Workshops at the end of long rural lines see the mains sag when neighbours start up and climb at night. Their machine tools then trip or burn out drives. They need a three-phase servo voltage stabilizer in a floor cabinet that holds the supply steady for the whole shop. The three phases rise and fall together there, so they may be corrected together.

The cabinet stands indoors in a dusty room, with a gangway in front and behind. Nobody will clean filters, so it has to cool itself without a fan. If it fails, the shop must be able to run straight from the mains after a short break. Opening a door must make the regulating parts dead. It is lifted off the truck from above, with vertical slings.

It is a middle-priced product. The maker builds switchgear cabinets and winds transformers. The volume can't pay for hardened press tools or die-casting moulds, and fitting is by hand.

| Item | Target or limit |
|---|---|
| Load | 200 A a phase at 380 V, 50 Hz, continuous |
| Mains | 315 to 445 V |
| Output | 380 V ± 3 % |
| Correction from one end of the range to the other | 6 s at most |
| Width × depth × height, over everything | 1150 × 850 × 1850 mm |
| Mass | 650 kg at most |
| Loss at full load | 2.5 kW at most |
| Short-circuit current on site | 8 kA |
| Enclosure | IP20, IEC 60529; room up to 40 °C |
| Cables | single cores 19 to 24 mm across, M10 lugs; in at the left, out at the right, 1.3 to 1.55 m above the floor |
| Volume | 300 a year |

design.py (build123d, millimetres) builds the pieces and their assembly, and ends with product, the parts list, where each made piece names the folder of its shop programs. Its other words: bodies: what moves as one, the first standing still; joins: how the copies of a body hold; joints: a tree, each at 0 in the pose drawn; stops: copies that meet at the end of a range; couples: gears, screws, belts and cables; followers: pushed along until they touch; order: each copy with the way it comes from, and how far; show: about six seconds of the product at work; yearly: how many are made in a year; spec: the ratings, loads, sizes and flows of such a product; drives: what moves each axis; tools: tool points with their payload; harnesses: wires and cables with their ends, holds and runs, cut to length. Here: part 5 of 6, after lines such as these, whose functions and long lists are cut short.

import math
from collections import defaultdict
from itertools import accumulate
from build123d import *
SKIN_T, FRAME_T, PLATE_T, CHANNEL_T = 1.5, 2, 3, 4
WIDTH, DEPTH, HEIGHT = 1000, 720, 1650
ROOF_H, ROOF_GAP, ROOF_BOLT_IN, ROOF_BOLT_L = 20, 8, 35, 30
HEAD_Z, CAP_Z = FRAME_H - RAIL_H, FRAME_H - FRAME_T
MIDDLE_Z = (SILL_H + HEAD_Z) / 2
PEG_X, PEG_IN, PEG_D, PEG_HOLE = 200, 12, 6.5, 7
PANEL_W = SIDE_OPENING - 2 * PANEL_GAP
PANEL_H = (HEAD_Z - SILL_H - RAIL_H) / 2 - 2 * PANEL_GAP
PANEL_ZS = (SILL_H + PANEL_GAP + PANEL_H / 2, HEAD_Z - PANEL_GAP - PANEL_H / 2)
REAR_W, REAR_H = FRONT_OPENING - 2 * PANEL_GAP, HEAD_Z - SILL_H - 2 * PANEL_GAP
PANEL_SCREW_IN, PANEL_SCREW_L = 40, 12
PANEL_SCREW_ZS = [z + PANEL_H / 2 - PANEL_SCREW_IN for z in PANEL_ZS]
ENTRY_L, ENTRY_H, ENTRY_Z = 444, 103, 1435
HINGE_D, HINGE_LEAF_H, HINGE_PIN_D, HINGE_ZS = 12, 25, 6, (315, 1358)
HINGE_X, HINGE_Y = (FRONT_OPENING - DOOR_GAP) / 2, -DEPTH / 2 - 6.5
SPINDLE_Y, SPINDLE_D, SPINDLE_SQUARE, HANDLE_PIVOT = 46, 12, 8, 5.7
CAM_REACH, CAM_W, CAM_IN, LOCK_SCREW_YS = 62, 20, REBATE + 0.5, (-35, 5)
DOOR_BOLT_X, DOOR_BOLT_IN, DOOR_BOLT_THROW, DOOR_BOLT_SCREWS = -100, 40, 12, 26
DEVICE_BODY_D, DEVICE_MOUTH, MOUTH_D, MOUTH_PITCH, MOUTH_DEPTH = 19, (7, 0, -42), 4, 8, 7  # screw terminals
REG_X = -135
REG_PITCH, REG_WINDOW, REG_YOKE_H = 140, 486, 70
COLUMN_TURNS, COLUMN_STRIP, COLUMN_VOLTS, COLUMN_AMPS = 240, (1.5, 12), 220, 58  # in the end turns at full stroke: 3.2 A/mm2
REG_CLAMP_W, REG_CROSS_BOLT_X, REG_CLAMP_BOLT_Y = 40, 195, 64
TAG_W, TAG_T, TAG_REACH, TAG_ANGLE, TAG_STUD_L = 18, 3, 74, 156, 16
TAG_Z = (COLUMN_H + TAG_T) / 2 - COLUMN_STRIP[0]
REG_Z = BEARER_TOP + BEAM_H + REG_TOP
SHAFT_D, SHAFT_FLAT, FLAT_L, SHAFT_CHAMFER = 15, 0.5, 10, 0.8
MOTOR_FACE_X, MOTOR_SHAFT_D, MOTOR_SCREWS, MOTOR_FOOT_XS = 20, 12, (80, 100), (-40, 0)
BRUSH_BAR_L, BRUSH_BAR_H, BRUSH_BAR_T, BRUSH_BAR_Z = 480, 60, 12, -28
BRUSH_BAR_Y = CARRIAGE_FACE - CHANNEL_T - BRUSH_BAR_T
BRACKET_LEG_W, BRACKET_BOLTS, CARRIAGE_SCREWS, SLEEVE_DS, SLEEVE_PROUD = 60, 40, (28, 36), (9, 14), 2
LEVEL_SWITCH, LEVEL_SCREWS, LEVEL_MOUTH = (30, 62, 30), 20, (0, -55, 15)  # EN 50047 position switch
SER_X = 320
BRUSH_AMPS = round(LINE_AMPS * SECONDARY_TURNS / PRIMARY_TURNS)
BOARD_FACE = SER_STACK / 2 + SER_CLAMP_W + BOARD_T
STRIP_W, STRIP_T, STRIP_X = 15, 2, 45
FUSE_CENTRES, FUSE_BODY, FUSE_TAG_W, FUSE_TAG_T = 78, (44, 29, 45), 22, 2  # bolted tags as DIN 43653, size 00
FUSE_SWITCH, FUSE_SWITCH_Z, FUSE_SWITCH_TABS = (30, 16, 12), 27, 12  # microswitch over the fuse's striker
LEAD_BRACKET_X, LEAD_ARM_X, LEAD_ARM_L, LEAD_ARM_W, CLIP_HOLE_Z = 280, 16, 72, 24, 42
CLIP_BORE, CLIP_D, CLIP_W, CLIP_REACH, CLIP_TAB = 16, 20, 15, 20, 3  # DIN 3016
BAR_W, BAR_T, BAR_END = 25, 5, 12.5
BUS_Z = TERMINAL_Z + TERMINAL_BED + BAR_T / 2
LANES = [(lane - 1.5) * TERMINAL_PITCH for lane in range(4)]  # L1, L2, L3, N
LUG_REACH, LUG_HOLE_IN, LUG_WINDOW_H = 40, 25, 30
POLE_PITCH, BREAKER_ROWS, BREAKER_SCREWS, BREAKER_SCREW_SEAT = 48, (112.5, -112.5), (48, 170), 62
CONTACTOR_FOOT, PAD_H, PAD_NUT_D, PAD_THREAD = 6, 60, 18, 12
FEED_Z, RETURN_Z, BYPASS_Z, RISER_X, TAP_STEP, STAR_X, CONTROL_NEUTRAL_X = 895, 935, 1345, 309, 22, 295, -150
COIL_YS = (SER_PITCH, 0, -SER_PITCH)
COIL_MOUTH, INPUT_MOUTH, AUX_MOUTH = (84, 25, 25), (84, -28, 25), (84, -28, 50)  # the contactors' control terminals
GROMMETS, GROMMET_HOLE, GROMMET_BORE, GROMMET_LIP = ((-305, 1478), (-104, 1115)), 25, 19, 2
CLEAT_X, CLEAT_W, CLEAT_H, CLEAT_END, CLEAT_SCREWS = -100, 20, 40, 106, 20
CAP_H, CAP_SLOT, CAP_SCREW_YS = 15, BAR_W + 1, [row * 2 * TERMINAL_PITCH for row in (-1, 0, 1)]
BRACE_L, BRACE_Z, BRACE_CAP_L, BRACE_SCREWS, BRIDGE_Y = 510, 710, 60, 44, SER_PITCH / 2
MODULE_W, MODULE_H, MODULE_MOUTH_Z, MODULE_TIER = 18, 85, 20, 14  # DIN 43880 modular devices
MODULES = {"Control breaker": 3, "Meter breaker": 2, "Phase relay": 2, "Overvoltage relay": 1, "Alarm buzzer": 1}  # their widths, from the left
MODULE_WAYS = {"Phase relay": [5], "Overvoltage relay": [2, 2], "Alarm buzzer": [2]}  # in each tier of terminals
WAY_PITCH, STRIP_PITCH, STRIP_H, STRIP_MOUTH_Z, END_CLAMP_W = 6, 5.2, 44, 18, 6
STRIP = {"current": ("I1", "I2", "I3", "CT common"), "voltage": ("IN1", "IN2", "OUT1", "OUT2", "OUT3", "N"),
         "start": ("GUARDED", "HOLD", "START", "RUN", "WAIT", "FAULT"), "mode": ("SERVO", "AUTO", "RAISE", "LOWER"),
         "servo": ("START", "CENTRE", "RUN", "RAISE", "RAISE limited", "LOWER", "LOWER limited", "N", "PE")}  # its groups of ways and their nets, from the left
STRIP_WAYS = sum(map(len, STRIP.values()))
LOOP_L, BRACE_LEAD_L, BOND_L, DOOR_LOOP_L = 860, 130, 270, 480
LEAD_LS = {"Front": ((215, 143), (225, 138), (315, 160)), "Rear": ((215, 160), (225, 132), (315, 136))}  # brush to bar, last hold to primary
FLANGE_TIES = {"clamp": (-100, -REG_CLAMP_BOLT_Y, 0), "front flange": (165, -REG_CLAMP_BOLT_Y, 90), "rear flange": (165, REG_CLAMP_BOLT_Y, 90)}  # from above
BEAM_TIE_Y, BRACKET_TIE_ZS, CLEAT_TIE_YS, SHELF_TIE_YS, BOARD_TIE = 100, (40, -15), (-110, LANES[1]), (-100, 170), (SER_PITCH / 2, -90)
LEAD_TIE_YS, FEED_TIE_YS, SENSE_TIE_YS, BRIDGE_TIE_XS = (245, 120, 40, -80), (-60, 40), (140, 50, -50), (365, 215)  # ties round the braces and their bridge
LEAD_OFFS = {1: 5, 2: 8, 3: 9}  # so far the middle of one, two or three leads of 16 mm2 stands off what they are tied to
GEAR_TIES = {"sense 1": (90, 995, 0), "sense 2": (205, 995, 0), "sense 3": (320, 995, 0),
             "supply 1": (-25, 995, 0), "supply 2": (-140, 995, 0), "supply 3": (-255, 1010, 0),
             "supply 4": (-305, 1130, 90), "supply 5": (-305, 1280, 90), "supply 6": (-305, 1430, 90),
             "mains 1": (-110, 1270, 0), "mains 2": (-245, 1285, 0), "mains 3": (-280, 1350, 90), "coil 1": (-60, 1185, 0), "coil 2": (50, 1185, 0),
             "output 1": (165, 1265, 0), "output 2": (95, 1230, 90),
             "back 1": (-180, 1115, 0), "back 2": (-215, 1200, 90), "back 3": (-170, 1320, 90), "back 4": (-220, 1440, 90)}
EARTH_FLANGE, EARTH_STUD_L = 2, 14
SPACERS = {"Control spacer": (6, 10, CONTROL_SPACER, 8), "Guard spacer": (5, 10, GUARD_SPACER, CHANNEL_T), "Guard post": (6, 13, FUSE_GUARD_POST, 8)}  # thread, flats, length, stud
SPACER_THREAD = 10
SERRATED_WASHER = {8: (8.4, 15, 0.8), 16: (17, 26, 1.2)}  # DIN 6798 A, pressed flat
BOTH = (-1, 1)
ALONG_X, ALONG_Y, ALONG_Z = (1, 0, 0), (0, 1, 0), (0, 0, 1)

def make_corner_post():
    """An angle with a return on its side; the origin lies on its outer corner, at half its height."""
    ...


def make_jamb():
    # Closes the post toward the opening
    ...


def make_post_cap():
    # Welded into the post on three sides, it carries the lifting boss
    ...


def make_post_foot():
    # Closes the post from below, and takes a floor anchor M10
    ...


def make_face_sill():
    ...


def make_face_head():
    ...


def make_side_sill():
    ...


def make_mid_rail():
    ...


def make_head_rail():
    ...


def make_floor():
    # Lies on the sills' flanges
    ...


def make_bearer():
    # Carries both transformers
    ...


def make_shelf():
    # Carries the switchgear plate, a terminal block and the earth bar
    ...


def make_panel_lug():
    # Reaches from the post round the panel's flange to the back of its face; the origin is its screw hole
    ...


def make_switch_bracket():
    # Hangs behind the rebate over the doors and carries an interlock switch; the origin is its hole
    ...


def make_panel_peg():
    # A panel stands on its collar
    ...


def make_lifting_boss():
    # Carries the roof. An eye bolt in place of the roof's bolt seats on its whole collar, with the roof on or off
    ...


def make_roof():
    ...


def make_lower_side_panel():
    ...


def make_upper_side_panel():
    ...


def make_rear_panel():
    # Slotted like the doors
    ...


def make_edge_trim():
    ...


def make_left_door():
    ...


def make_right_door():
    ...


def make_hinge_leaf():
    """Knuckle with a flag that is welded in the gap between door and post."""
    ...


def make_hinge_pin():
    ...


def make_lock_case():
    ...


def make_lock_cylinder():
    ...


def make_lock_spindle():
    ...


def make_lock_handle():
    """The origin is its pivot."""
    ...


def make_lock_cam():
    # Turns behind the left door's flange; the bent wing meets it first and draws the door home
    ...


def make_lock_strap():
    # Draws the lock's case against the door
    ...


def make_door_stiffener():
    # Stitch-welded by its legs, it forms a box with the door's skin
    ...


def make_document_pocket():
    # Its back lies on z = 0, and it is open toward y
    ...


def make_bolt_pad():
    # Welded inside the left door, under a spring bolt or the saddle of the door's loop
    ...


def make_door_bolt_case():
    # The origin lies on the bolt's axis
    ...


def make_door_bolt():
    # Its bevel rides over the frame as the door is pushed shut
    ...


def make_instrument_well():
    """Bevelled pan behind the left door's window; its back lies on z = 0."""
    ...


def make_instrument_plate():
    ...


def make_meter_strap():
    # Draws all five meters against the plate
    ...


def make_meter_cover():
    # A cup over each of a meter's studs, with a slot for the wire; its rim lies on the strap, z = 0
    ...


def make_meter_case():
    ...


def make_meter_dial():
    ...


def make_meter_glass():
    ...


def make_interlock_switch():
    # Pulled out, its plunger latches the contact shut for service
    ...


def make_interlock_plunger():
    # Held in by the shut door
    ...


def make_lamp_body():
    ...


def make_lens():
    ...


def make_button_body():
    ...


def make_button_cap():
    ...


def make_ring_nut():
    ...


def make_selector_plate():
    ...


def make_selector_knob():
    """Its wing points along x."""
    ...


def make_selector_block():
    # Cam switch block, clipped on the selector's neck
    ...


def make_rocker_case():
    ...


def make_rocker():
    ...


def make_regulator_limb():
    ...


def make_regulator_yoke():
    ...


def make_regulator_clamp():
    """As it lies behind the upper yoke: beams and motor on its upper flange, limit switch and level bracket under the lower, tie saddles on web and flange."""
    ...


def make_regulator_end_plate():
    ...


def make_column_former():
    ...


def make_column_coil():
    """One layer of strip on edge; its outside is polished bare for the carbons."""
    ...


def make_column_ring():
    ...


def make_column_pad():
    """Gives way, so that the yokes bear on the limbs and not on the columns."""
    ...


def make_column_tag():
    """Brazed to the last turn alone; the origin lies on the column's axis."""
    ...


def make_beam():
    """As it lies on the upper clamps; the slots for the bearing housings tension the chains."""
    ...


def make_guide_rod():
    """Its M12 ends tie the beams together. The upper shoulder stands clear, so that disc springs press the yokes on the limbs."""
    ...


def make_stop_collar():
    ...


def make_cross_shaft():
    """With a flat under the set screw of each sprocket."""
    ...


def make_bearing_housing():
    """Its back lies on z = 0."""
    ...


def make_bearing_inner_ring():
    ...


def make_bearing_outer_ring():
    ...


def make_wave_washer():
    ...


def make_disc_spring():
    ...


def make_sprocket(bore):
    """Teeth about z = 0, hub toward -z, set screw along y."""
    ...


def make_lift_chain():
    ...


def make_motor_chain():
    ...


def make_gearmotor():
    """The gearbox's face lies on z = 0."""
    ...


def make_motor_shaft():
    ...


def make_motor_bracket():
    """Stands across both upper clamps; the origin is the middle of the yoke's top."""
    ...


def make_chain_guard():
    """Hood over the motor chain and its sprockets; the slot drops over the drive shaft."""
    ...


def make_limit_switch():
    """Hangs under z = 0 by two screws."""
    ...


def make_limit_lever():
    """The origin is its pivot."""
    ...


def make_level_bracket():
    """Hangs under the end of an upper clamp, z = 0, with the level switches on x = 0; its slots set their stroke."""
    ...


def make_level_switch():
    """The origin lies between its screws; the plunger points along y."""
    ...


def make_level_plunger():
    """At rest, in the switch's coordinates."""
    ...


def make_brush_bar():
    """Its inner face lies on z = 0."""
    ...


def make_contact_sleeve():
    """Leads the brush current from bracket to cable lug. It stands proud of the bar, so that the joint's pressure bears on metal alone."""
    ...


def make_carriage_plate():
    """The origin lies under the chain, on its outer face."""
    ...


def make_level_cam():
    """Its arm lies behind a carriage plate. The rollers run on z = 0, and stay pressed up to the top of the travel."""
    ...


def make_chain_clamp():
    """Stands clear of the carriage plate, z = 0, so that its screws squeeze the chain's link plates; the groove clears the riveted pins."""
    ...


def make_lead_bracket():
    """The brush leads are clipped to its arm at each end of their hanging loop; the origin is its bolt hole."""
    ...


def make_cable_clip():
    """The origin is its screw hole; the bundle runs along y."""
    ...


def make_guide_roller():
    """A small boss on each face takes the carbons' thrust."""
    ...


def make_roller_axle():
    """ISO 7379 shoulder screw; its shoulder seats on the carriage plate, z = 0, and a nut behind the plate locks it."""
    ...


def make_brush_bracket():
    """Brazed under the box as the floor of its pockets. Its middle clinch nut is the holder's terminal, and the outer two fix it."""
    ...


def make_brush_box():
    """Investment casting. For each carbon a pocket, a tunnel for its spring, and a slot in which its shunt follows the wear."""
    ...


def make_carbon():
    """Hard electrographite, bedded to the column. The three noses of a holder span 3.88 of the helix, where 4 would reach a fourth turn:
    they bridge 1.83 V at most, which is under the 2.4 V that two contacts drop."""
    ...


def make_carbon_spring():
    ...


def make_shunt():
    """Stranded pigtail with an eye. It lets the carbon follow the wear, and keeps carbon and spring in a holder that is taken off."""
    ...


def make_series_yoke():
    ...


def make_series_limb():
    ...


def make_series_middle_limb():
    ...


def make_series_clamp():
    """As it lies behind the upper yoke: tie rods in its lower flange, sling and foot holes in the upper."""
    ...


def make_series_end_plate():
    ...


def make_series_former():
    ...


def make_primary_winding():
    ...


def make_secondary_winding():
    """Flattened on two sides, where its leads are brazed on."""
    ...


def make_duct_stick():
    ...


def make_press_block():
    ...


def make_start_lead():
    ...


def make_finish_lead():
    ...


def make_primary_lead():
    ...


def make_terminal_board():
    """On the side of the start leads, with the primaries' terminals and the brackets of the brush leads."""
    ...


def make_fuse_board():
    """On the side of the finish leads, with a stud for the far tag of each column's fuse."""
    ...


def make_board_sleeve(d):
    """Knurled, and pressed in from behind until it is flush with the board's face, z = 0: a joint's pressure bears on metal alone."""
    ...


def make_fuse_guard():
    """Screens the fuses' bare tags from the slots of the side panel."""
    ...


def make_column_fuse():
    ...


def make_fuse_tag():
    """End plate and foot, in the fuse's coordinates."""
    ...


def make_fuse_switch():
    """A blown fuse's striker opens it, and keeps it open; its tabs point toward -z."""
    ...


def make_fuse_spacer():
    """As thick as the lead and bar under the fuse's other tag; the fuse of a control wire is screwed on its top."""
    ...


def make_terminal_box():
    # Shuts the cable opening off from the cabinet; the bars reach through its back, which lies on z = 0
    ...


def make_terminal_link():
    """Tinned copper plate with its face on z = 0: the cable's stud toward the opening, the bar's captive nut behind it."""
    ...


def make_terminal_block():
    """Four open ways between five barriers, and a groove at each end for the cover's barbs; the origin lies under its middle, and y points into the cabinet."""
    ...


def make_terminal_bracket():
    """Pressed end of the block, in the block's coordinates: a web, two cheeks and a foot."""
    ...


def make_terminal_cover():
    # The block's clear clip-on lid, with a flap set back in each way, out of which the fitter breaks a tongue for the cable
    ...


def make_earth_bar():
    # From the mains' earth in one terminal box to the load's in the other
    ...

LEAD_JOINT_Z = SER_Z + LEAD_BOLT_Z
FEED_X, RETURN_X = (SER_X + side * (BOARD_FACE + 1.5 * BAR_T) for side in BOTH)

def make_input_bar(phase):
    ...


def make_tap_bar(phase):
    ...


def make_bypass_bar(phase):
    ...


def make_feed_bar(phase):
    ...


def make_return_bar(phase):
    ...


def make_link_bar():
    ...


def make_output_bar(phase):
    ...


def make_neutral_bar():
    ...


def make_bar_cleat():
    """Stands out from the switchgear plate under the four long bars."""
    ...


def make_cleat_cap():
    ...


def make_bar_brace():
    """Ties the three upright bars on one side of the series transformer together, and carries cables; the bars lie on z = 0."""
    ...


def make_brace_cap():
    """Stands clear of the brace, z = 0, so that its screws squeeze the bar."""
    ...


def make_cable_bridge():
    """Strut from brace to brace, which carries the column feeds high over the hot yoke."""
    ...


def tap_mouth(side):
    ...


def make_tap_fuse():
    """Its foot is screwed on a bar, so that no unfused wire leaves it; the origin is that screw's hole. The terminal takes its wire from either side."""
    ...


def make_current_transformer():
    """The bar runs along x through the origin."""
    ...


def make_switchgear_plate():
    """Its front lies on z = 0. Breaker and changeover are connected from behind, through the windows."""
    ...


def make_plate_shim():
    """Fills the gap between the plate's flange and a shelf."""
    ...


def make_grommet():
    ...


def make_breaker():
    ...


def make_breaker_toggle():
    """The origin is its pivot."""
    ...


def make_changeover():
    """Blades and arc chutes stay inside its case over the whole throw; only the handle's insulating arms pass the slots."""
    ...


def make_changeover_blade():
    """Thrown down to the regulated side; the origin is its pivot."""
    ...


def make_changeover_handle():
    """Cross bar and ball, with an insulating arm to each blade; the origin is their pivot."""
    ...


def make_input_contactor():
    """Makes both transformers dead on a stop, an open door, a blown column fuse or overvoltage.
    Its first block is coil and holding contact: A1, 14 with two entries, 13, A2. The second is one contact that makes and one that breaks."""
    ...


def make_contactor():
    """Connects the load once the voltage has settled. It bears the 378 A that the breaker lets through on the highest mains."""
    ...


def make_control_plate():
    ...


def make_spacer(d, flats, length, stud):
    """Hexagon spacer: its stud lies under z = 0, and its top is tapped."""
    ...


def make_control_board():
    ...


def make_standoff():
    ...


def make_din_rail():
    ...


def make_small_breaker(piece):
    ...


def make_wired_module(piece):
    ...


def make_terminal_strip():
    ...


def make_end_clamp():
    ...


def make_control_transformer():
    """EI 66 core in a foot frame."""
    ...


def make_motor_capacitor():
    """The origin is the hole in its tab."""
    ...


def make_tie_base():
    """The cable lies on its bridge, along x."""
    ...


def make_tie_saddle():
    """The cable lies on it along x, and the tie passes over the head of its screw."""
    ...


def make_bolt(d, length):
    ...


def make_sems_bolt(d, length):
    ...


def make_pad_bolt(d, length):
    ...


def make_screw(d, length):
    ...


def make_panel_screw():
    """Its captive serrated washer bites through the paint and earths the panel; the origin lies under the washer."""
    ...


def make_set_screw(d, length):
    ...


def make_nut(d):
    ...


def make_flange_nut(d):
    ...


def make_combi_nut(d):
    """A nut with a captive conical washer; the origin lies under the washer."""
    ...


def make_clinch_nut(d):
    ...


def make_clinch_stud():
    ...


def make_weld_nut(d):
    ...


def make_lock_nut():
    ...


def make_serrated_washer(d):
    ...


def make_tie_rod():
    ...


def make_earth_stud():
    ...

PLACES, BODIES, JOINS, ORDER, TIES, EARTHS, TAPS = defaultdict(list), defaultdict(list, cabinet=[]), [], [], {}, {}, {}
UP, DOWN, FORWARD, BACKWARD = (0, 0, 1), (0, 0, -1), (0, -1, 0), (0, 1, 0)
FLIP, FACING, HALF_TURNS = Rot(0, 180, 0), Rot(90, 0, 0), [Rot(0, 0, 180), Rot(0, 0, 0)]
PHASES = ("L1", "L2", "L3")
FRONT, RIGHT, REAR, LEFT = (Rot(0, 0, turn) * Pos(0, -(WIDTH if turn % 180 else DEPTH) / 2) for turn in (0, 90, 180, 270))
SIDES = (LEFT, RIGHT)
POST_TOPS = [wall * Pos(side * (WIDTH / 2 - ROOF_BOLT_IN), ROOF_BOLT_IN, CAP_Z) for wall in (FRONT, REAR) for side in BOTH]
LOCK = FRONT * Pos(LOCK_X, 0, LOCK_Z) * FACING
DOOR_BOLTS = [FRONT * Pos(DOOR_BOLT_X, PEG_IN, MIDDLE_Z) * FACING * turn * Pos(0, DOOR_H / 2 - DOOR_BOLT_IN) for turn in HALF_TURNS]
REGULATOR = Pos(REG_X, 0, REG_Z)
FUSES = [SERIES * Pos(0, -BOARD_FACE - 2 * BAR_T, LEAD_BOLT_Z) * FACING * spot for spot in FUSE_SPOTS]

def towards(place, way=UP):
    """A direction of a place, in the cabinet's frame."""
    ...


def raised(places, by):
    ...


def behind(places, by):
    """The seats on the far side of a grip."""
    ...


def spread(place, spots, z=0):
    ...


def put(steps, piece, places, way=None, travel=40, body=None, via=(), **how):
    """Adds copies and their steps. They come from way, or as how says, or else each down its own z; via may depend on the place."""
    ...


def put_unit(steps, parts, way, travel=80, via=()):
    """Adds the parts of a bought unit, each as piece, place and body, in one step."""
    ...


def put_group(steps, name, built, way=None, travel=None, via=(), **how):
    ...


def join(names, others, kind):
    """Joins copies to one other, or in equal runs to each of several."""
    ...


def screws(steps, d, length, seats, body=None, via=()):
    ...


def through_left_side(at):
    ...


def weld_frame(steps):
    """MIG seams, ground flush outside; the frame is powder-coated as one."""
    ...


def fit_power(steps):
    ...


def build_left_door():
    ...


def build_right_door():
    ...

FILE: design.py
def close_cabinet(steps):
    for side, name, build in ((-1, "left door", build_left_door), (1, "right door", build_right_door)):  # hung open, then swung shut
        put_group(steps, name, build(), turn={"at": (side * HINGE_X, HINGE_Y, 0), "axis": (0, 0, side), "angle": 90}, path=[(0, -60, 0)])
    pins = put(steps, "Hinge pin", [Pos(side * HINGE_X, HINGE_Y, z) for side in BOTH for z in HINGE_ZS], travel=55)
    join(pins, [f"Hinge leaf-{k}" for k in (1, 2, 3, 4)], "press")
    for place, name in zip(DOOR_BOLTS, ("lower door bolt", "upper door bolt")):
        put_unit(steps, [("Door bolt case", place, "left door"), ("Door bolt", place, name)], towards(place, FORWARD), 30, through_left_side((place * Pos(0, -30)).position))
        ears = spread(place, [(side * DOOR_BOLT_SCREWS / 2, 0) for side in BOTH], PEG_IN - SKIN_T)
        screws(steps, 4, 5, behind(ears, CHANNEL_T + 2), "left door", through_left_side)
    cam = [LOCK * Pos(0, SPINDLE_Y, -CAM_IN)]
    put(steps, "Lock cam", cam, BACKWARD, 10, "lock", through_left_side)
    screws(steps, 6, 10, behind(cam, PLATE_T), "lock", through_left_side)

    panels = [(piece, wall, PANEL_W, PANEL_H, z, [screw_z]) for wall in SIDES
              for piece, z, screw_z in zip(("Lower side panel", "Upper side panel"), PANEL_ZS, PANEL_SCREW_ZS)]
    for piece, wall, width, height, z, screw_zs in [*panels, ("Rear panel", REAR, REAR_W, REAR_H, MIDDLE_Z, PANEL_SCREW_ZS)]:
        tilt = {"at": (wall * Pos(0, 6, z - height / 2)).position, "axis": towards(wall, ALONG_X), "angle": 5}
        sheet = put(steps, piece, [wall * Pos(0, 0, z) * FACING], turn=tilt, path=[(0, 0, 7), towards(wall, (0, -100, 0))])
        seats = [wall * Pos(side * (width / 2 - PANEL_SCREW_IN), 0, at) * FACING for side in BOTH for at in screw_zs]
        put(steps, "Panel screw", seats)
        if piece == "Upper side panel":
            join(put(steps, "Edge trim", [wall * Pos(0, 0, ENTRY_Z) * FACING]), sheet, "clamp")
    put(steps, "Roof", [Pos(0, 0, HEIGHT)])
    put(steps, "Serrated washer M16", raised(POST_TOPS, HEIGHT - CAP_Z))
    put(steps, "Roof bolt", raised(POST_TOPS, HEIGHT - CAP_Z + SERRATED_WASHER[16][2]), travel=ROOF_BOLT_L + 2)


weld_frame(ORDER)
fit_power(ORDER)
close_cabinet(ORDER)


def copies(piece, shape):
    return [place * shape for place in PLACES[piece]]


if __name__ == "__main__":
    assembly = Compound(children=[
        *copies("Floor", make_floor()),  # Floor
        *copies("Bearer", make_bearer()),  # Bearer
        *copies("Corner post", make_corner_post()),  # Corner post
        *copies("Face sill", make_face_sill()),  # Face sill
        *copies("Face head", make_face_head()),  # Face head
        *copies("Jamb", make_jamb()),  # Jamb
        *copies("Shelf", make_shelf()),  # Shelf
        *copies("Side sill", make_side_sill()),  # Side sill
        *copies("Mid rail", make_mid_rail()),  # Mid rail
        *copies("Head rail", make_head_rail()),  # Head rail
        *copies("Switch bracket", make_switch_bracket()),  # Switch bracket
        *copies("Interlock switch", make_interlock_switch()),  # Interlock switch
        *copies("Interlock plunger", make_interlock_plunger()),  # Interlock plunger
        *copies("Panel peg", make_panel_peg()),  # Panel peg
        *copies("Panel lug", make_panel_lug()),  # Panel lug
        *copies("Post cap", make_post_cap()),  # Post cap
        *copies("Lifting boss", make_lifting_boss()),  # Lifting boss
        *copies("Post foot", make_post_foot()),  # Post foot
        *copies("Hinge leaf", make_hinge_leaf()),  # Hinge leaf
        *copies("Earth stud", make_earth_stud()),  # Earth stud
        *copies("Series yoke", make_series_yoke()),  # Series yoke
        *copies("Series clamp", make_series_clamp()),  # Series clamp
        *copies("Series end plate", make_series_end_plate()),  # Series end plate
        *copies("Series limb", make_series_limb()),  # Series limb
        *copies("Series middle limb", make_series_middle_limb()),  # Series middle limb
        *copies("Series former", make_series_former()),  # Series former
        *copies("Primary winding", make_primary_winding()),  # Primary winding
        *copies("Primary lead", make_primary_lead()),  # Primary lead
        *copies("Duct stick", make_duct_stick()),  # Duct stick
        *copies("Secondary winding", make_secondary_winding()),  # Secondary winding
        *copies("Start lead", make_start_lead()),  # Start lead
        *copies("Finish lead", make_finish_lead()),  # Finish lead
        *copies("Press block", make_press_block()),  # Press block
        *copies("Tie rod", make_tie_rod()),  # Tie rod
        *copies("Terminal board", make_terminal_board()),  # Terminal board
        *copies("Fuse board", make_fuse_board()),  # Fuse board
        *copies("Board sleeve M6", make_board_sleeve(6)),  # Board sleeve M6
        *copies("Board sleeve M10", make_board_sleeve(10)),  # Board sleeve M10
        *copies("Fuse spacer", make_fuse_spacer()),  # Fuse spacer
        *copies("Column fuse", make_column_fuse()),  # Column fuse
        *copies("Fuse tag", make_fuse_tag()),  # Fuse tag
        *copies("Fuse switch", make_fuse_switch()),  # Fuse switch
        *copies("Tap fuse", make_tap_fuse()),  # Tap fuse
        *copies("Guard post", make_spacer(*SPACERS["Guard post"])),  # Guard post
        *copies("Fuse guard", make_fuse_guard()),  # Fuse guard
        *copies("Tie base", make_tie_base()),  # Tie base
        *copies("Tie saddle", make_tie_saddle()),  # Tie saddle
        *copies("Cable clip", make_cable_clip()),  # Cable clip
        *copies("Regulator yoke", make_regulator_yoke()),  # Regulator yoke
        *copies("Regulator clamp", make_regulator_clamp()),  # Regulator clamp
        *copies("Beam", make_beam()),  # Beam
        *copies("Regulator end plate", make_regulator_end_plate()),  # Regulator end plate
        *copies("Regulator limb", make_regulator_limb()),  # Regulator limb
        *copies("Column former", make_column_former()),  # Column former
        *copies("Column coil", make_column_coil()),  # Column coil
        *copies("Column tag", make_column_tag()),  # Column tag
        *copies("Column ring", make_column_ring()),  # Column ring
        *copies("Column pad", make_column_pad()),  # Column pad
        *copies("Guide rod", make_guide_rod()),  # Guide rod
        *copies("Disc spring", make_disc_spring()),  # Disc spring
        *copies("Stop collar", make_stop_collar()),  # Stop collar
        *copies("Brush bar", make_brush_bar()),  # Brush bar
        *copies("Contact sleeve", make_contact_sleeve()),  # Contact sleeve
        *copies("Carriage plate", make_carriage_plate()),  # Carriage plate
        *copies("Guide roller", make_guide_roller()),  # Guide roller
        *copies("Roller axle", make_roller_axle()),  # Roller axle
        *copies("Brush bracket", make_brush_bracket()),  # Brush bracket
        *copies("Brush box", make_brush_box()),  # Brush box
        *copies("Carbon", make_carbon()),  # Carbon
        *copies("Shunt", make_shunt()),  # Shunt
        *copies("Carbon spring", make_carbon_spring()),  # Carbon spring
        *copies("Lead bracket", make_lead_bracket()),  # Lead bracket
        *copies("Cross shaft", make_cross_shaft()),  # Cross shaft
        *copies("Sprocket", make_sprocket(SHAFT_D)),  # Sprocket
        *copies("Bearing inner ring", make_bearing_inner_ring()),  # Bearing inner ring
        *copies("Bearing outer ring", make_bearing_outer_ring()),  # Bearing outer ring
        *copies("Wave washer", make_wave_washer()),  # Wave washer
        *copies("Bearing housing", make_bearing_housing()),  # Bearing housing
        *copies("Motor bracket", make_motor_bracket()),  # Motor bracket
        *copies("Gearmotor", make_gearmotor()),  # Gearmotor
        *copies("Motor shaft", make_motor_shaft()),  # Motor shaft
        *copies("Motor sprocket", make_sprocket(MOTOR_SHAFT_D)),  # Motor sprocket
        *copies("Motor chain", make_motor_chain()),  # Motor chain
        *copies("Guard spacer", make_spacer(*SPACERS["Guard spacer"])),  # Guard spacer
        *copies("Chain guard", make_chain_guard()),  # Chain guard
        *copies("Lift chain", make_lift_chain()),  # Lift chain
        *copies("Chain clamp", make_chain_clamp()),  # Chain clamp
        *copies("Limit switch", make_limit_switch()),  # Limit switch
        *copies("Limit lever", make_limit_lever()),  # Limit lever
        *copies("Level cam", make_level_cam()),  # Level cam
        *copies("Level bracket", make_level_bracket()),  # Level bracket
        *copies("Level switch", make_level_switch()),  # Level switch
        *copies("Level plunger", make_level_plunger()),  # Level plunger
        *copies("Switchgear plate", make_switchgear_plate()),  # Switchgear plate
        *copies("Plate shim", make_plate_shim()),  # Plate shim
        *copies("Grommet", make_grommet()),  # Grommet
        *copies("Bar cleat", make_bar_cleat()),  # Bar cleat
        *copies("Breaker", make_breaker()),  # Breaker
        *copies("Breaker toggle", make_breaker_toggle()),  # Breaker toggle
        *copies("Changeover", make_changeover()),  # Changeover
        *copies("Changeover blade", make_changeover_blade()),  # Changeover blade
        *copies("Changeover handle", make_changeover_handle()),  # Changeover handle
        *copies("Contactor", make_contactor()),  # Contactor
        *copies("Input contactor", make_input_contactor()),  # Input contactor
        *copies("Link bar", make_link_bar()),  # Link bar
        *copies("Control spacer", make_spacer(*SPACERS["Control spacer"])),  # Control spacer
        *copies("Control plate", make_control_plate()),  # Control plate
        *copies("Standoff", make_standoff()),  # Standoff
        *copies("DIN rail", make_din_rail()),  # DIN rail
        *copies("Terminal strip", make_terminal_strip()),  # Terminal strip
        *copies("End clamp", make_end_clamp()),  # End clamp
        *copies("Control breaker", make_small_breaker("Control breaker")),  # Control breaker
        *copies("Meter breaker", make_small_breaker("Meter breaker")),  # Meter breaker
        *copies("Phase relay", make_wired_module("Phase relay")),  # Phase relay
        *copies("Overvoltage relay", make_wired_module("Overvoltage relay")),  # Overvoltage relay
        *copies("Alarm buzzer", make_wired_module("Alarm buzzer")),  # Alarm buzzer
        *copies("Control transformer", make_control_transformer()),  # Control transformer
        *copies("Motor capacitor", make_motor_capacitor()),  # Motor capacitor
        *copies("Control board", make_control_board()),  # Control board
        *copies("Terminal box", make_terminal_box()),  # Terminal box
        *copies("Terminal block", make_terminal_block()),  # Terminal block
        *copies("Terminal link", make_terminal_link()),  # Terminal link
        *copies("Terminal bracket", make_terminal_bracket()),  # Terminal bracket
        *copies("Earth bar", make_earth_bar()),  # Earth bar
        *copies("Feed bar L3", make_feed_bar(2)),  # Feed bar L3
        *copies("Return bar L3", make_return_bar(2)),  # Return bar L3
        *copies("Output bar L3", make_output_bar(2)),  # Output bar L3
        *copies("Feed bar L2", make_feed_bar(1)),  # Feed bar L2
        *copies("Return bar L2", make_return_bar(1)),  # Return bar L2
        *copies("Output bar L2", make_output_bar(1)),  # Output bar L2
        *copies("Feed bar L1", make_feed_bar(0)),  # Feed bar L1
        *copies("Return bar L1", make_return_bar(0)),  # Return bar L1
        *copies("Output bar L1", make_output_bar(0)),  # Output bar L1
        *copies("Bypass bar L1", make_bypass_bar(0)),  # Bypass bar L1
        *copies("Bypass bar L2", make_bypass_bar(1)),  # Bypass bar L2
        *copies("Bypass bar L3", make_bypass_bar(2)),  # Bypass bar L3
        *copies("Input bar L1", make_input_bar(0)),  # Input bar L1
        *copies("Current transformer", make_current_transformer()),  # Current transformer
        *copies("Input bar L2", make_input_bar(1)),  # Input bar L2
        *copies("Input bar L3", make_input_bar(2)),  # Input bar L3
        *copies("Neutral bar", make_neutral_bar()),  # Neutral bar
        *copies("Tap bar L1", make_tap_bar(0)),  # Tap bar L1
        *copies("Tap bar L2", make_tap_bar(1)),  # Tap bar L2
        *copies("Tap bar L3", make_tap_bar(2)),  # Tap bar L3
        *copies("Cleat cap", make_cleat_cap()),  # Cleat cap
        *copies("Bar brace", make_bar_brace()),  # Bar brace
        *copies("Brace cap", make_brace_cap()),  # Brace cap
        *copies("Cable bridge", make_cable_bridge()),  # Cable bridge
        *copies("Terminal cover", make_terminal_cover()),  # Terminal cover
        *copies("Left door", make_left_door()),  # Left door
        *copies("Instrument well", make_instrument_well()),  # Instrument well
        *copies("Bolt pad", make_bolt_pad()),  # Bolt pad
        *copies("Instrument plate", make_instrument_plate()),  # Instrument plate
        *copies("Meter case", make_meter_case()),  # Meter case
        *copies("Meter dial", make_meter_dial()),  # Meter dial
        *copies("Meter glass", make_meter_glass()),  # Meter glass
        *copies("Meter strap", make_meter_strap()),  # Meter strap
        *copies("Meter cover", make_meter_cover()),  # Meter cover
        *copies("Lamp body", make_lamp_body()),  # Lamp body
        *copies("Green lens", make_lens()),  # Green lens
        *copies("Red lens", make_lens()),  # Red lens
        *copies("Amber lens", make_lens()),  # Amber lens
        *copies("Button body", make_button_body()),  # Button body
        *copies("Start button", make_button_cap()),  # Start button
        *copies("Stop button", make_button_cap()),  # Stop button
        *copies("Jog plate", make_selector_plate()),  # Jog plate
        *copies("Jog knob", make_selector_knob()),  # Jog knob
        *copies("Selector plate", make_selector_plate()),  # Selector plate
        *copies("Selector knob", make_selector_knob()),  # Selector knob
        *copies("Ring nut", make_ring_nut()),  # Ring nut
        *copies("Selector block", make_selector_block()),  # Selector block
        *copies("Rocker case", make_rocker_case()),  # Rocker case
        *copies("Rocker", make_rocker()),  # Rocker
        *copies("Right door", make_right_door()),  # Right door
        *copies("Door stiffener", make_door_stiffener()),  # Door stiffener
        *copies("Document pocket", make_document_pocket()),  # Document pocket
        *copies("Lock case", make_lock_case()),  # Lock case
        *copies("Lock cylinder", make_lock_cylinder()),  # Lock cylinder
        *copies("Lock spindle", make_lock_spindle()),  # Lock spindle
        *copies("Lock handle", make_lock_handle()),  # Lock handle
        *copies("Lock strap", make_lock_strap()),  # Lock strap
        *copies("Hinge pin", make_hinge_pin()),  # Hinge pin
        *copies("Door bolt case", make_door_bolt_case()),  # Door bolt case
        *copies("Door bolt", make_door_bolt()),  # Door bolt
        *copies("Lock cam", make_lock_cam()),  # Lock cam
        *copies("Lower side panel", make_lower_side_panel()),  # Lower side panel
        *copies("Upper side panel", make_upper_side_panel()),  # Upper side panel
        *copies("Edge trim", make_edge_trim()),  # Edge trim
        *copies("Rear panel", make_rear_panel()),  # Rear panel
        *copies("Roof", make_roof()),  # Roof
        *copies("Bolt M8x20", make_bolt(8, 20)),  # Bolt M8x20
        *copies("Sems bolt M6x12", make_sems_bolt(6, 12)),  # Sems bolt M6x12
        *copies("Sems bolt M8x16", make_sems_bolt(8, 16)),  # Sems bolt M8x16
        *copies("Sems bolt M8x20", make_sems_bolt(8, 20)),  # Sems bolt M8x20
        *copies("Sems bolt M8x25", make_sems_bolt(8, 25)),  # Sems bolt M8x25
        *copies("Sems bolt M8x60", make_sems_bolt(8, 60)),  # Sems bolt M8x60
        *copies("Sems bolt M10x25", make_sems_bolt(10, 25)),  # Sems bolt M10x25
        *copies("Sems bolt M10x110", make_sems_bolt(10, 110)),  # Sems bolt M10x110
        *copies("Roof bolt", make_bolt(16, ROOF_BOLT_L)),  # Roof bolt
        *copies("Sems bolt M12x140", make_sems_bolt(12, 140)),  # Sems bolt M12x140
        *copies("Pad bolt M6x16", make_pad_bolt(6, 16)),  # Pad bolt M6x16
        *copies("Pad bolt M6x25", make_pad_bolt(6, 25)),  # Pad bolt M6x25
        *copies("Pad bolt M8x30", make_pad_bolt(8, 30)),  # Pad bolt M8x30
        *copies("Pad bolt M10x20", make_pad_bolt(10, 20)),  # Pad bolt M10x20
        *copies("Pad bolt M10x25", make_pad_bolt(10, 25)),  # Pad bolt M10x25
        *copies("Pad bolt M10x30", make_pad_bolt(10, 30)),  # Pad bolt M10x30
        *copies("Nut M4", make_nut(4)),  # Nut M4
        *copies("Nut M12", make_nut(12)),  # Nut M12
        *copies("Flange nut M6", make_flange_nut(6)),  # Flange nut M6
        *copies("Flange nut M8", make_flange_nut(8)),  # Flange nut M8
        *copies("Flange nut M10", make_flange_nut(10)),  # Flange nut M10
        *copies("Flange nut M12", make_flange_nut(12)),  # Flange nut M12
        *copies("Combi nut M6", make_combi_nut(6)),  # Combi nut M6
        *copies("Combi nut M8", make_combi_nut(8)),  # Combi nut M8
        *copies("Combi nut M10", make_combi_nut(10)),  # Combi nut M10
        *copies("Screw M3x6", make_screw(3, 6)),  # Screw M3x6
        *copies("Screw M4x5", make_screw(4, 5)),  # Screw M4x5
        *copies("Screw M4x6", make_screw(4, 6)),  # Screw M4x6
        *copies("Screw M4x8", make_screw(4, 8)),  # Screw M4x8
        *copies("Screw M4x12", make_screw(4, 12)),  # Screw M4x12
        *copies("Screw M4x35", make_screw(4, 35)),  # Screw M4x35
        *copies("Screw M5x10", make_screw(5, 10)),  # Screw M5x10
        *copies("Screw M5x12", make_screw(5, 12)),  # Screw M5x12
        *copies("Screw M5x16", make_screw(5, 16)),  # Screw M5x16
        *copies("Screw M5x25", make_screw(5, 25)),  # Screw M5x25
        *copies("Screw M6x10", make_screw(6, 10)),  # Screw M6x10
        *copies("Screw M6x16", make_screw(6, 16)),  # Screw M6x16
        *copies("Screw M6x20", make_screw(6, 20)),  # Screw M6x20
        *copies("Screw M6x25", make_screw(6, 25)),  # Screw M6x25
        *copies("Screw M6x70", make_screw(6, 70)),  # Screw M6x70
        *copies("Set screw M5x8", make_set_screw(5, 8)),  # Set screw M5x8
        *copies("Set screw M5x10", make_set_screw(5, 10)),  # Set screw M5x10
        *copies("Panel screw", make_panel_screw()),  # Panel screw
        *copies("Clinch nut M6", make_clinch_nut(6)),  # Clinch nut M6
        *copies("Clinch nut M8", make_clinch_nut(8)),  # Clinch nut M8
        *copies("Clinch stud", make_clinch_stud()),  # Clinch stud
        *copies("Serrated washer M16", make_serrated_washer(16)),  # Serrated washer M16
        *copies("Weld nut M8", make_weld_nut(8)),  # Weld nut M8
        *copies("Weld nut M10", make_weld_nut(10)),  # Weld nut M10
        *copies("Lock nut M6", make_lock_nut()),  # Lock nut M6
    ])


# ---------------------------------------------------------------- Product

GREY, BLACK, ZINC, LAMINATE, CORE_BLACK = "#b3babe paint", "#141414 plastic", "zinc steel", "#c9b83c plastic", "#26272a paint"
PHASE_COLOURS = ("#e3c414 plastic", "#16915a plastic", "#cf2a20 plastic")  # epoxy coat, masked and tinned at the joints


def made(material, finish, *names, **more):
    return {name: {"folder": name.lower().replace(" ", "_"), "material": material, "finish": finish, **more} for name in names}


def bought(name, material, finish, grams=None, **more):
    return {"bought": name, "material": material, "finish": finish, **({"grams": grams} if grams else {}), **more}


def threads(d, spots, start, end, male=False, pitch=None):
    """Threads along z at some spots of a piece."""
    pitch = pitch or {3: 0.5, 4: 0.7, 5: 0.8, 6: 1, 8: 1.25, 10: 1.5, 12: 1.75}[d]
    return [{"male": male, "d": d, "pitch": pitch, "from": [x, y, start], "to": [x, y, end]} for x, y in spots]


def cross_thread(bore, outside, z=0):
    """The M5 hole of a set screw, along y."""
    return [{"male": False, "d": 5, "pitch": 0.8, "from": [0, outside / 2, z], "to": [0, bore / 2, z]}]


def lug_threads(rows):
    """The captive nuts M10 of a switch's rear lugs."""
    return [{"male": False, "d": 10, "pitch": 1.5, "from": [x, y, -LUG_HOLE_IN], "to": [x, y - PAD_THREAD, -LUG_HOLE_IN]}
            for x in (-POLE_PITCH, 0, POLE_PITCH) for y in (row + BAR_T / 2 for row in rows)]


def hexagon_spacer(piece, material, finish):
    d, _, length, stud = SPACERS[piece]
    return bought(f"hexagon spacer M{d} x {length}, male and female", material, finish,
                  threads=threads(d, MIDDLE, 0, -stud, True) + threads(d, MIDDLE, length, length - SPACER_THREAD))


def fastener(kind, size):
    """A bolt, screw or nut by its kind and a size such as 10x25."""
    d, *length = map(int, size.split("x"))
    if kind in WASHER_BOLTS:
        name, washers = WASHER_BOLTS[kind]
        return bought(name.format(size), "steel", ZINC, threads=threads(d, MIDDLE, 0, washers[d][2] - length[0], True))
    if kind in WASHER_NUTS:
        name, heights = WASHER_NUTS[kind]
        return bought(name.format(size), "steel", ZINC, threads=threads(d, MIDDLE, 0, heights[d]))
    return {"bought": f"{STANDARDS[kind]} M{size}"}


def place_of(copy):
    piece, _, number = copy.rpartition("-")
    return PLACES[piece][int(number) - 1]


def joint(name, kind, on, copy, axis, span=None, **more):
    """The joint of the body of that name, at the origin of a copy."""
    return {"name": name, "type": kind, "on": on, "moves": name, "at": place_of(copy).position, "axis": axis, **({"range": span} if span else {}), **more}


def nearest(piece, point):
    return f"{piece}-{1 + min(range(len(PLACES[piece])), key=lambda k: (PLACES[piece][k].position - Vector(point)).length)}"


def ring(piece, d, point, out, stud):
    """A ring terminal on the nearest copy of a bolt or stud."""
    return {"on": nearest(piece, point), "by": f"ring M{d}", "at": point, "out": out, "row": stud}


def lead_clip(point, along):
    copy = nearest("Cable clip", point)
    return {"by": copy, "at": (place_of(copy) * Pos(CLIP_REACH, 0, CLIP_D / 2)).position, "along": along}


def bar_ties(name, copy, points, along):
    """Numbered cable ties round a bundle and a bar of laminate."""
    return {f"{name} {k + 1}": {"tie": copy, "at": point, "along": along} for k, point in enumerate(points)}


def wrapped(*via):
    """A run in black spiral wrap."""
    return {"via": list(via), "cover": "spiral"}


def sleeved(*via):
    """A run in an insulating sleeve."""
    return {"via": list(via), "cover": "sleeve"}


def tied_row(name, stations):
    """A straight run through numbered holds, which stand at these places along it."""
    return [f"{name} 1", *(item for k, (near, far) in enumerate(zip(stations, stations[1:])) for item in (abs(far - near), f"{name} {k + 2}"))]


def brush_leads(name, side):
    """From the front (-1) or rear (1) brush groups, in a hanging loop, and beside or under the brace to one end of each series primary."""
    face, z = side * (BRUSH_BAR_Y + BRUSH_BAR_T), REG_Z + BRUSH_BAR_Z
    lane = [Pos(-y, 0, -CAP_H - LEAD_OFFS[leads]) if side < 0 else Pos(y, -CLEAT_W / 2 - LEAD_OFFS[leads], -10) for y, leads in zip(LEAD_TIE_YS, (2, 2, 1, 1))]
    holds = {"bar": lead_clip((REG_X, face, z), DOWN), "board": lead_clip((FEED_X, side * LEAD_BRACKET_X, LEAD_JOINT_Z), UP),
             **bar_ties("brace", "Bar brace-1", [(place_of("Bar brace-1") * spot).position for spot in lane], ALONG_Y)}
    runs = [{"via": ["bar", LOOP_L, (-40, side * 240, 190), "board"], "cover": "ties"}, ["board", BRACE_LEAD_L, *tied_row("brace", LEAD_TIE_YS)]]
    ends, wires = {}, []
    for phase, column, coil_y, fork, lengths in zip(PHASES, (-1, 0, 1), COIL_YS, ("board", "brace 2", "brace 4")[::side], LEAD_LS[name]):
        y = coil_y + side * STRIP_X
        ends[f"brush {phase}"] = ring("Pad bolt M8x30", 8, (REG_X + column * REG_PITCH, face + side * SLEEVE_PROUD, z), UP, (0, side, 0))
        ends[f"primary {phase}"] = ring("Pad bolt M6x16", 6, (SER_X - BOARD_FACE - STRIP_T, y, LEAD_JOINT_Z), UP, (-1, 0, 0))
        runs += [[f"brush {phase}", lengths[0], (REG_X - 60 + 20 * column, side * 170, 510), "bar"], [fork, lengths[1], (185, y + side * 15, 678), f"primary {phase}"]]
        wires.append([f"{name} {phase}", f"brush {phase}.1", f"primary {phase}.1", "16 mm2 black silicone", BRUSH_AMPS])
    return {"name": f"{name} brush leads", "after": "Cleat cap-1", "ends": ends, "holds": holds, "runs": runs, "wires": wires}


def ties(off, *names):
    """Cable ties on the named bases, round a bundle whose middle stands so far off."""
    return {name: {"tie": TIES[name], "at": (place_of(TIES[name]) * Pos(0, 0, off)).position, "along": towards(place_of(TIES[name]), ALONG_X)} for name in names}


def tag_rings(name, end):
    """Ring terminals on the columns' lower (-1) or upper (1) tags."""
    hole = Rot(0, 0, TAG_ANGLE) * Pos(TAG_REACH, 0, end * (TAG_Z + TAG_T / 2))
    return {f"{name} {phase}": ring("Clinch stud", 6, (REGULATOR * Pos(column * REG_PITCH, 0) * hole).position, BACKWARD, (0, 0, end))
            for phase, column in zip(PHASES, (-1, 0, 1))}


def column_feeds():
    """From the fuse at the finish of each series secondary to the top of its column."""
    ends = {f"fuse {phase}": ring("Pad bolt M10x30", 10, (fuse * Pos(FUSE_CENTRES / 2, 0, FUSE_TAG_T)).position, UP, ALONG_X) for phase, fuse in zip(PHASES, FUSES)}
    top, side = BRACE_Z + CLEAT_W / 2 + CAP_H + LEAD_OFFS[3], RETURN_X - BAR_T / 2 - CAP_H - LEAD_OFFS[1]
    runs = [*([f"column {phase}", 145, (REG_X + (k - 1) * REG_PITCH - 60, 88, 708), f"feed {k + 1}"] for k, phase in enumerate(PHASES)),
            ["feed 1", REG_PITCH, "feed 2", REG_PITCH, "feed 3", 140, (60, 80, 750), "beam", 89, "bridge 2"], tied_row("bridge", BRIDGE_TIE_XS),
            ["bridge 1", 190, (436, 120, 728), "fuse L1"], ["bridge 1", 190, (436, 88, 728), "fuse L2"],
            ["bridge 1", 105, (402, 84, 734), "brace 2"], tied_row("brace", FEED_TIE_YS), ["brace 1", 140, (432, -103, 682), "fuse L3"]]
    holds = {**ties(12, "feed 1"), **ties(16, "feed 2", "feed 3", "beam"),
             **bar_ties("bridge", "Cable bridge-1", [(x, BRIDGE_Y, top) for x in BRIDGE_TIE_XS], ALONG_X),
             **bar_ties("brace", "Bar brace-2", [(side, y, BRACE_Z) for y in FEED_TIE_YS], ALONG_Y)}
    return {"name": "Column feeds", "after": "Cleat cap-1", "ends": {**ends, **tag_rings("column", 1)}, "runs": runs, "holds": holds,
            "wires": [[f"{phase} regulated", f"fuse {phase}.1", f"column {phase}.1", "16 mm2 black silicone", COLUMN_AMPS] for phase in PHASES]}


def column_star():
    """From the foot of each column to a crimped splice, their star point, and on to the neutral bar."""
    point = {"by": "splice", "at": (place_of(TIES["series board"]) * Pos(60, 0, 16)).position, "along": UP}
    ends = {**tag_rings("foot", -1), "neutral": ring("Bolt M8x20", 8, (STAR_X, LANES[3], BUS_Z + BAR_T / 2), BACKWARD, UP)}
    runs = [*([f"foot {phase}", 140, (REG_X + (k - 1) * REG_PITCH - 60, 86, 218), f"star {k + 1}"] for k, phase in enumerate(PHASES)),
            ["star 1", REG_PITCH, "star 2", REG_PITCH, "star 3", 505, (70, 84, 185), (170, 95, 220), "series board", 63, "point"],
            ["point", 510, (200, 108, 640), (235, 135, 720), "lower shelf", 355, "upper shelf", 155, "neutral"]]
    return {"name": "Column star", "after": "Cleat cap-1", "ends": {**ends, "point": point}, "runs": runs,
            "holds": {**ties(12, "star 1", "lower shelf", "upper shelf"), **ties(16, "star 2", "star 3", "series board")},
            "wires": [["N", f"{end}.1", "point.1", "16 mm2 blue silicone", COLUMN_AMPS] for end in ends]}

def rail_end(piece, first, ways, pitch, side=-1, tier=0):
    """Ferrules in some ways of a device on a rail, from below (-1) or above (1); first is the place of way 1 along it."""
    height, depth = (STRIP_H, STRIP_MOUTH_Z) if piece == "Terminal strip" else (MODULE_H, MODULE_MOUTH_Z + tier * MODULE_TIER)
    mouth = PLACES[piece][0] * Pos(first + (ways - 1) * pitch / 2, side * height / 2, depth)
    return {"on": f"{piece}-1", "by": "ferrule", "at": mouth.position, "out": (0, 0, side), "row": ALONG_X, "pitch": pitch}


def strip_end(group, side):
    before = sum(len(STRIP[name]) for name in list(STRIP)[:list(STRIP).index(group)])
    return rail_end("Terminal strip", (before - (STRIP_WAYS - 1) / 2) * STRIP_PITCH, len(STRIP[group]), STRIP_PITCH, side)


def strip_pin(net, group=None):
    """The pin of a net on the terminal strip."""
    group = group or next(name for name, nets in STRIP.items() if net in nets)
    return f"{group}.{STRIP[group].index(net) + 1}"


def control_wires(*chains):
    """Wires from pin to pin along each chain of net and pins, in the colours of IEC 60204-1."""
    sizes = {"N": ("0.75 mm2 blue", 0.5), "PE": ("1.5 mm2 green-yellow",), **{net: ("1.5 mm2 black", 5) for net in STRIP["current"]}}
    return [[net, a, b, *sizes.get(net, ("0.75 mm2 red", 0.5))] for net, *pins in chains for a, b in zip(pins, pins[1:])]


def servo_harness():
    """From the terminal strip to the gear motor, each of whose two windings is fed through a limit switch,
    and to the level switches, whose ways 1 and 2 make when pressed while 3 and 4 break."""
    ends = {"servo": strip_end("servo", -1),
            **{name: device_end(f"Level switch-{k + 1}", LEVEL_MOUTH, out=FORWARD, row=ALONG_X, pitch=WAY_PITCH) for k, name in enumerate(("low", "high"))},
            "motor": {"on": "Gearmotor-1", "by": "lead", "at": (place_of("Gearmotor-1") * Pos(0, -22, -115)).position, "out": (-1, 0, 0), "row": ALONG_Y}}
    for name, copy in (("raise", "Limit switch-1"), ("lower", "Limit switch-2")):
        ends[name] = {"on": copy, "by": "screw", "at": (place_of(copy) * Pos(-6, 16, -8)).position, "out": towards(place_of(copy), (-1, 0, 0)), "row": ALONG_Y, "pitch": 8}
    runs = [["servo", 80, "to motor"],
            wrapped("to motor", 205, (-160, -190, 932), (-135, -100, 930), *tied_row("bracket", BRACKET_TIE_ZS), 145, (-150, -64, 800), "clamp"),
            wrapped("clamp", 135, (-272, -30, 810), "motor"), ["limit 1", 120, (-300, -88, 725), (-322, -88, 699), "raise"],
            wrapped("clamp", 160, (-308, -90, 768), "limit 1", REG_PITCH, "limit 2", REG_PITCH, "limit 3", 115, (40, -95, 762),
                    "front flange", 2 * REG_CLAMP_BOLT_Y, "rear flange"),
            ["rear flange", 140, (32, 92, 765), (47, 88, 708), "lower"],
            wrapped("clamp", 190, (-325, -20, 790), "level 2", 175, (-445, -25, 735), "level 1"),
            ["level 1", 165, (-440, 10, 570), "low"], ["level 1", 125, (-440, -5, 595), "high"]]
    wires = control_wires(("RAISE", strip_pin("RAISE", "servo"), "raise.1"), ("RAISE limited", "raise.2", strip_pin("RAISE limited"), "motor.1"),
                          ("LOWER", strip_pin("LOWER", "servo"), "lower.1"), ("LOWER limited", "lower.2", strip_pin("LOWER limited"), "motor.2"),
                          ("N", strip_pin("N", "servo"), "motor.3"), ("PE", strip_pin("PE"), "motor.4"),
                          ("START", strip_pin("START", "servo"), "low.1"), ("NOT LOW", "low.2", "high.3"), ("RUN", "high.4", strip_pin("RUN", "servo")),
                          ("CENTRE", strip_pin("CENTRE"), "low.3", "high.1"),
                          ("RAISE", "low.4", strip_pin("RAISE", "servo")), ("LOWER", "high.2", strip_pin("LOWER", "servo")))
    return {"name": "Servo harness", "after": "@switchgear", "ends": ends, "runs": runs, "wires": wires,
            "holds": {**ties(10, "to motor"), **ties(12, "bracket 1", "bracket 2", "limit 1", "limit 2", "limit 3", "level 1", "level 2", *FLANGE_TIES)}}


def device_end(copy, mouth, by="ferrule", out=ALONG_X, row=ALONG_Y, pitch=MOUTH_PITCH):
    """The terminals of a device, given in its own frame."""
    place = place_of(copy)
    return {"on": copy, "by": by, "at": (place * Pos(mouth)).position, "out": towards(place, out), "row": towards(place, row), "pitch": pitch}


def stud_pair(copy, seat, apart, out):
    """Ring terminals on the two M4 studs of a meter or current transformer."""
    middle = place_of(copy) * Pos(0, 0, seat)
    return {"on": copy, "by": "ring M4", "at": middle.position, "out": out, "row": towards(middle, (0, 0, math.copysign(1, seat))),
            "pins": {str(k + 1): (middle * Pos(Vector(apart) * side / 2)).position for k, side in enumerate(BOTH)}}


def breaker_end(piece, side):
    return rail_end(piece, (1 - MODULES[piece]) * MODULE_W / 2, MODULES[piece], MODULE_W, side)


def module_end(piece, tier=0):
    ways = MODULE_WAYS[piece][tier]
    return rail_end(piece, (1 - ways) * WAY_PITCH / 2, ways, WAY_PITCH, tier=tier)


def tap_ends(nets, side):
    """Ferrules in the fuses of some nets, over their feet (-1) or on the far side (1)."""
    return {net: device_end(TAPS[net], tap_mouth(side), out=(side, 0, 0)) for net in nets}


def input_end(middle):
    """Ferrules in some ways of the input contactor's first block, whose middle lies so many ways from the block's."""
    return device_end("Input contactor-1", Vector(INPUT_MOUTH) + Vector(0, middle * MOUTH_PITCH))


def earth_ring(name, out):
    seat = place_of(EARTHS[name]) * Pos(0, 0, EARTH_FLANGE)
    return ring("Earth stud", 6, seat.position, out, towards(seat))


def supply_harness():
    """From the tap fuses behind the column fuses to the control breaker, and from those on the bypass bars to the meter breaker;
    and from the input contactor's holding contact through the three fuse switches to its coil."""
    fused, mains = ("U", "V", "W"), ("IN1", "IN2")
    hole_x, hole_z = GROMMETS[0]
    ends = {**tap_ends(fused, 1), **tap_ends(mains, -1), "control": breaker_end("Control breaker", 1), "meter": breaker_end("Meter breaker", 1),
            **{f"striker {k}": device_end(f"Fuse switch-{k}", (0, 0, 0), "spade 6.3", DOWN, ALONG_X, FUSE_SWITCH_TABS) for k in (1, 2, 3)},
            "coil": input_end(-1.5)}
    runs = [["U", 115, (382, 108, 684), "brace 2"], ["V", 155, (384, 50, 680), "brace 3"], ["W", 85, (385, -145, 674), "sense riser"],
            ["striker 1", 100, (424, 172, 665), "brace 1"], ["striker 2", 140, (420, 20, 665), "brace 3"], ["striker 3", 105, "sense riser"],
            ["supply 2", 150, (-172, -158, 1028), "coil"],
            wrapped(*tied_row("brace", SENSE_TIE_YS), 128, (418, -142, 691), "sense riser", 360, (380, -70, 940), "sense shelf", 110, "sense 3", 115, "sense 2", 115, "sense 1",
                    115, "supply 1", 115, "supply 2", 117, "supply 3", 148, "supply 4", 150, "supply 5", 150, "supply 6"),
            sleeved("IN1", 90, "mains 1"), sleeved("IN2", 140, (-30, -162, 1275), "mains 1"),
            sleeved("mains 1", 150, (-185, -148, 1278), "mains 2", 85, "mains 3", 90, "supply 6"),
            *(sleeved("supply 6", 150, (hole_x + 4 * side, -160, hole_z - 15), (hole_x + 4 * side, -179, hole_z), (hole_x + 10 * side, -212, hole_z - 5), name)
              for name, side in (("control", -1), ("meter", 1)))]
    poles = [(net, f"{name}.{k + 1}", size) for name, nets, size in (("control", fused, "silicone"), ("meter", mains, "600 V")) for k, net in enumerate(nets)]
    strikers = [("RUN", "coil.2", "striker 1.2"), ("FUSE 1 WHOLE", "striker 1.1", "striker 2.2"), ("FUSE 2 WHOLE", "striker 2.1", "striker 3.2"),
                ("INPUT COIL", "striker 3.1", "coil.1")]
    holds = {**ties(10, *(name for name in GEAR_TIES if name.startswith(("sense", "supply", "mains")))), **ties(12, "sense riser", "sense shelf"),
             **bar_ties("brace", "Bar brace-2", [(RETURN_X - (BAR_T + CAP_H) / 2, y, BRACE_Z - CLEAT_W / 2 - 4) for y in SENSE_TIE_YS], ALONG_Y)}
    return {"name": "Control supply", "after": "Cleat cap-1", "ends": ends, "runs": runs, "holds": holds,
            "wires": [*([f"{net} tap", f"{net}.1", pole, f"1.5 mm2 black {size}", 1] for net, pole, size in poles),
                      *([*link, "0.75 mm2 red silicone", 0.5] for link in strikers)]}
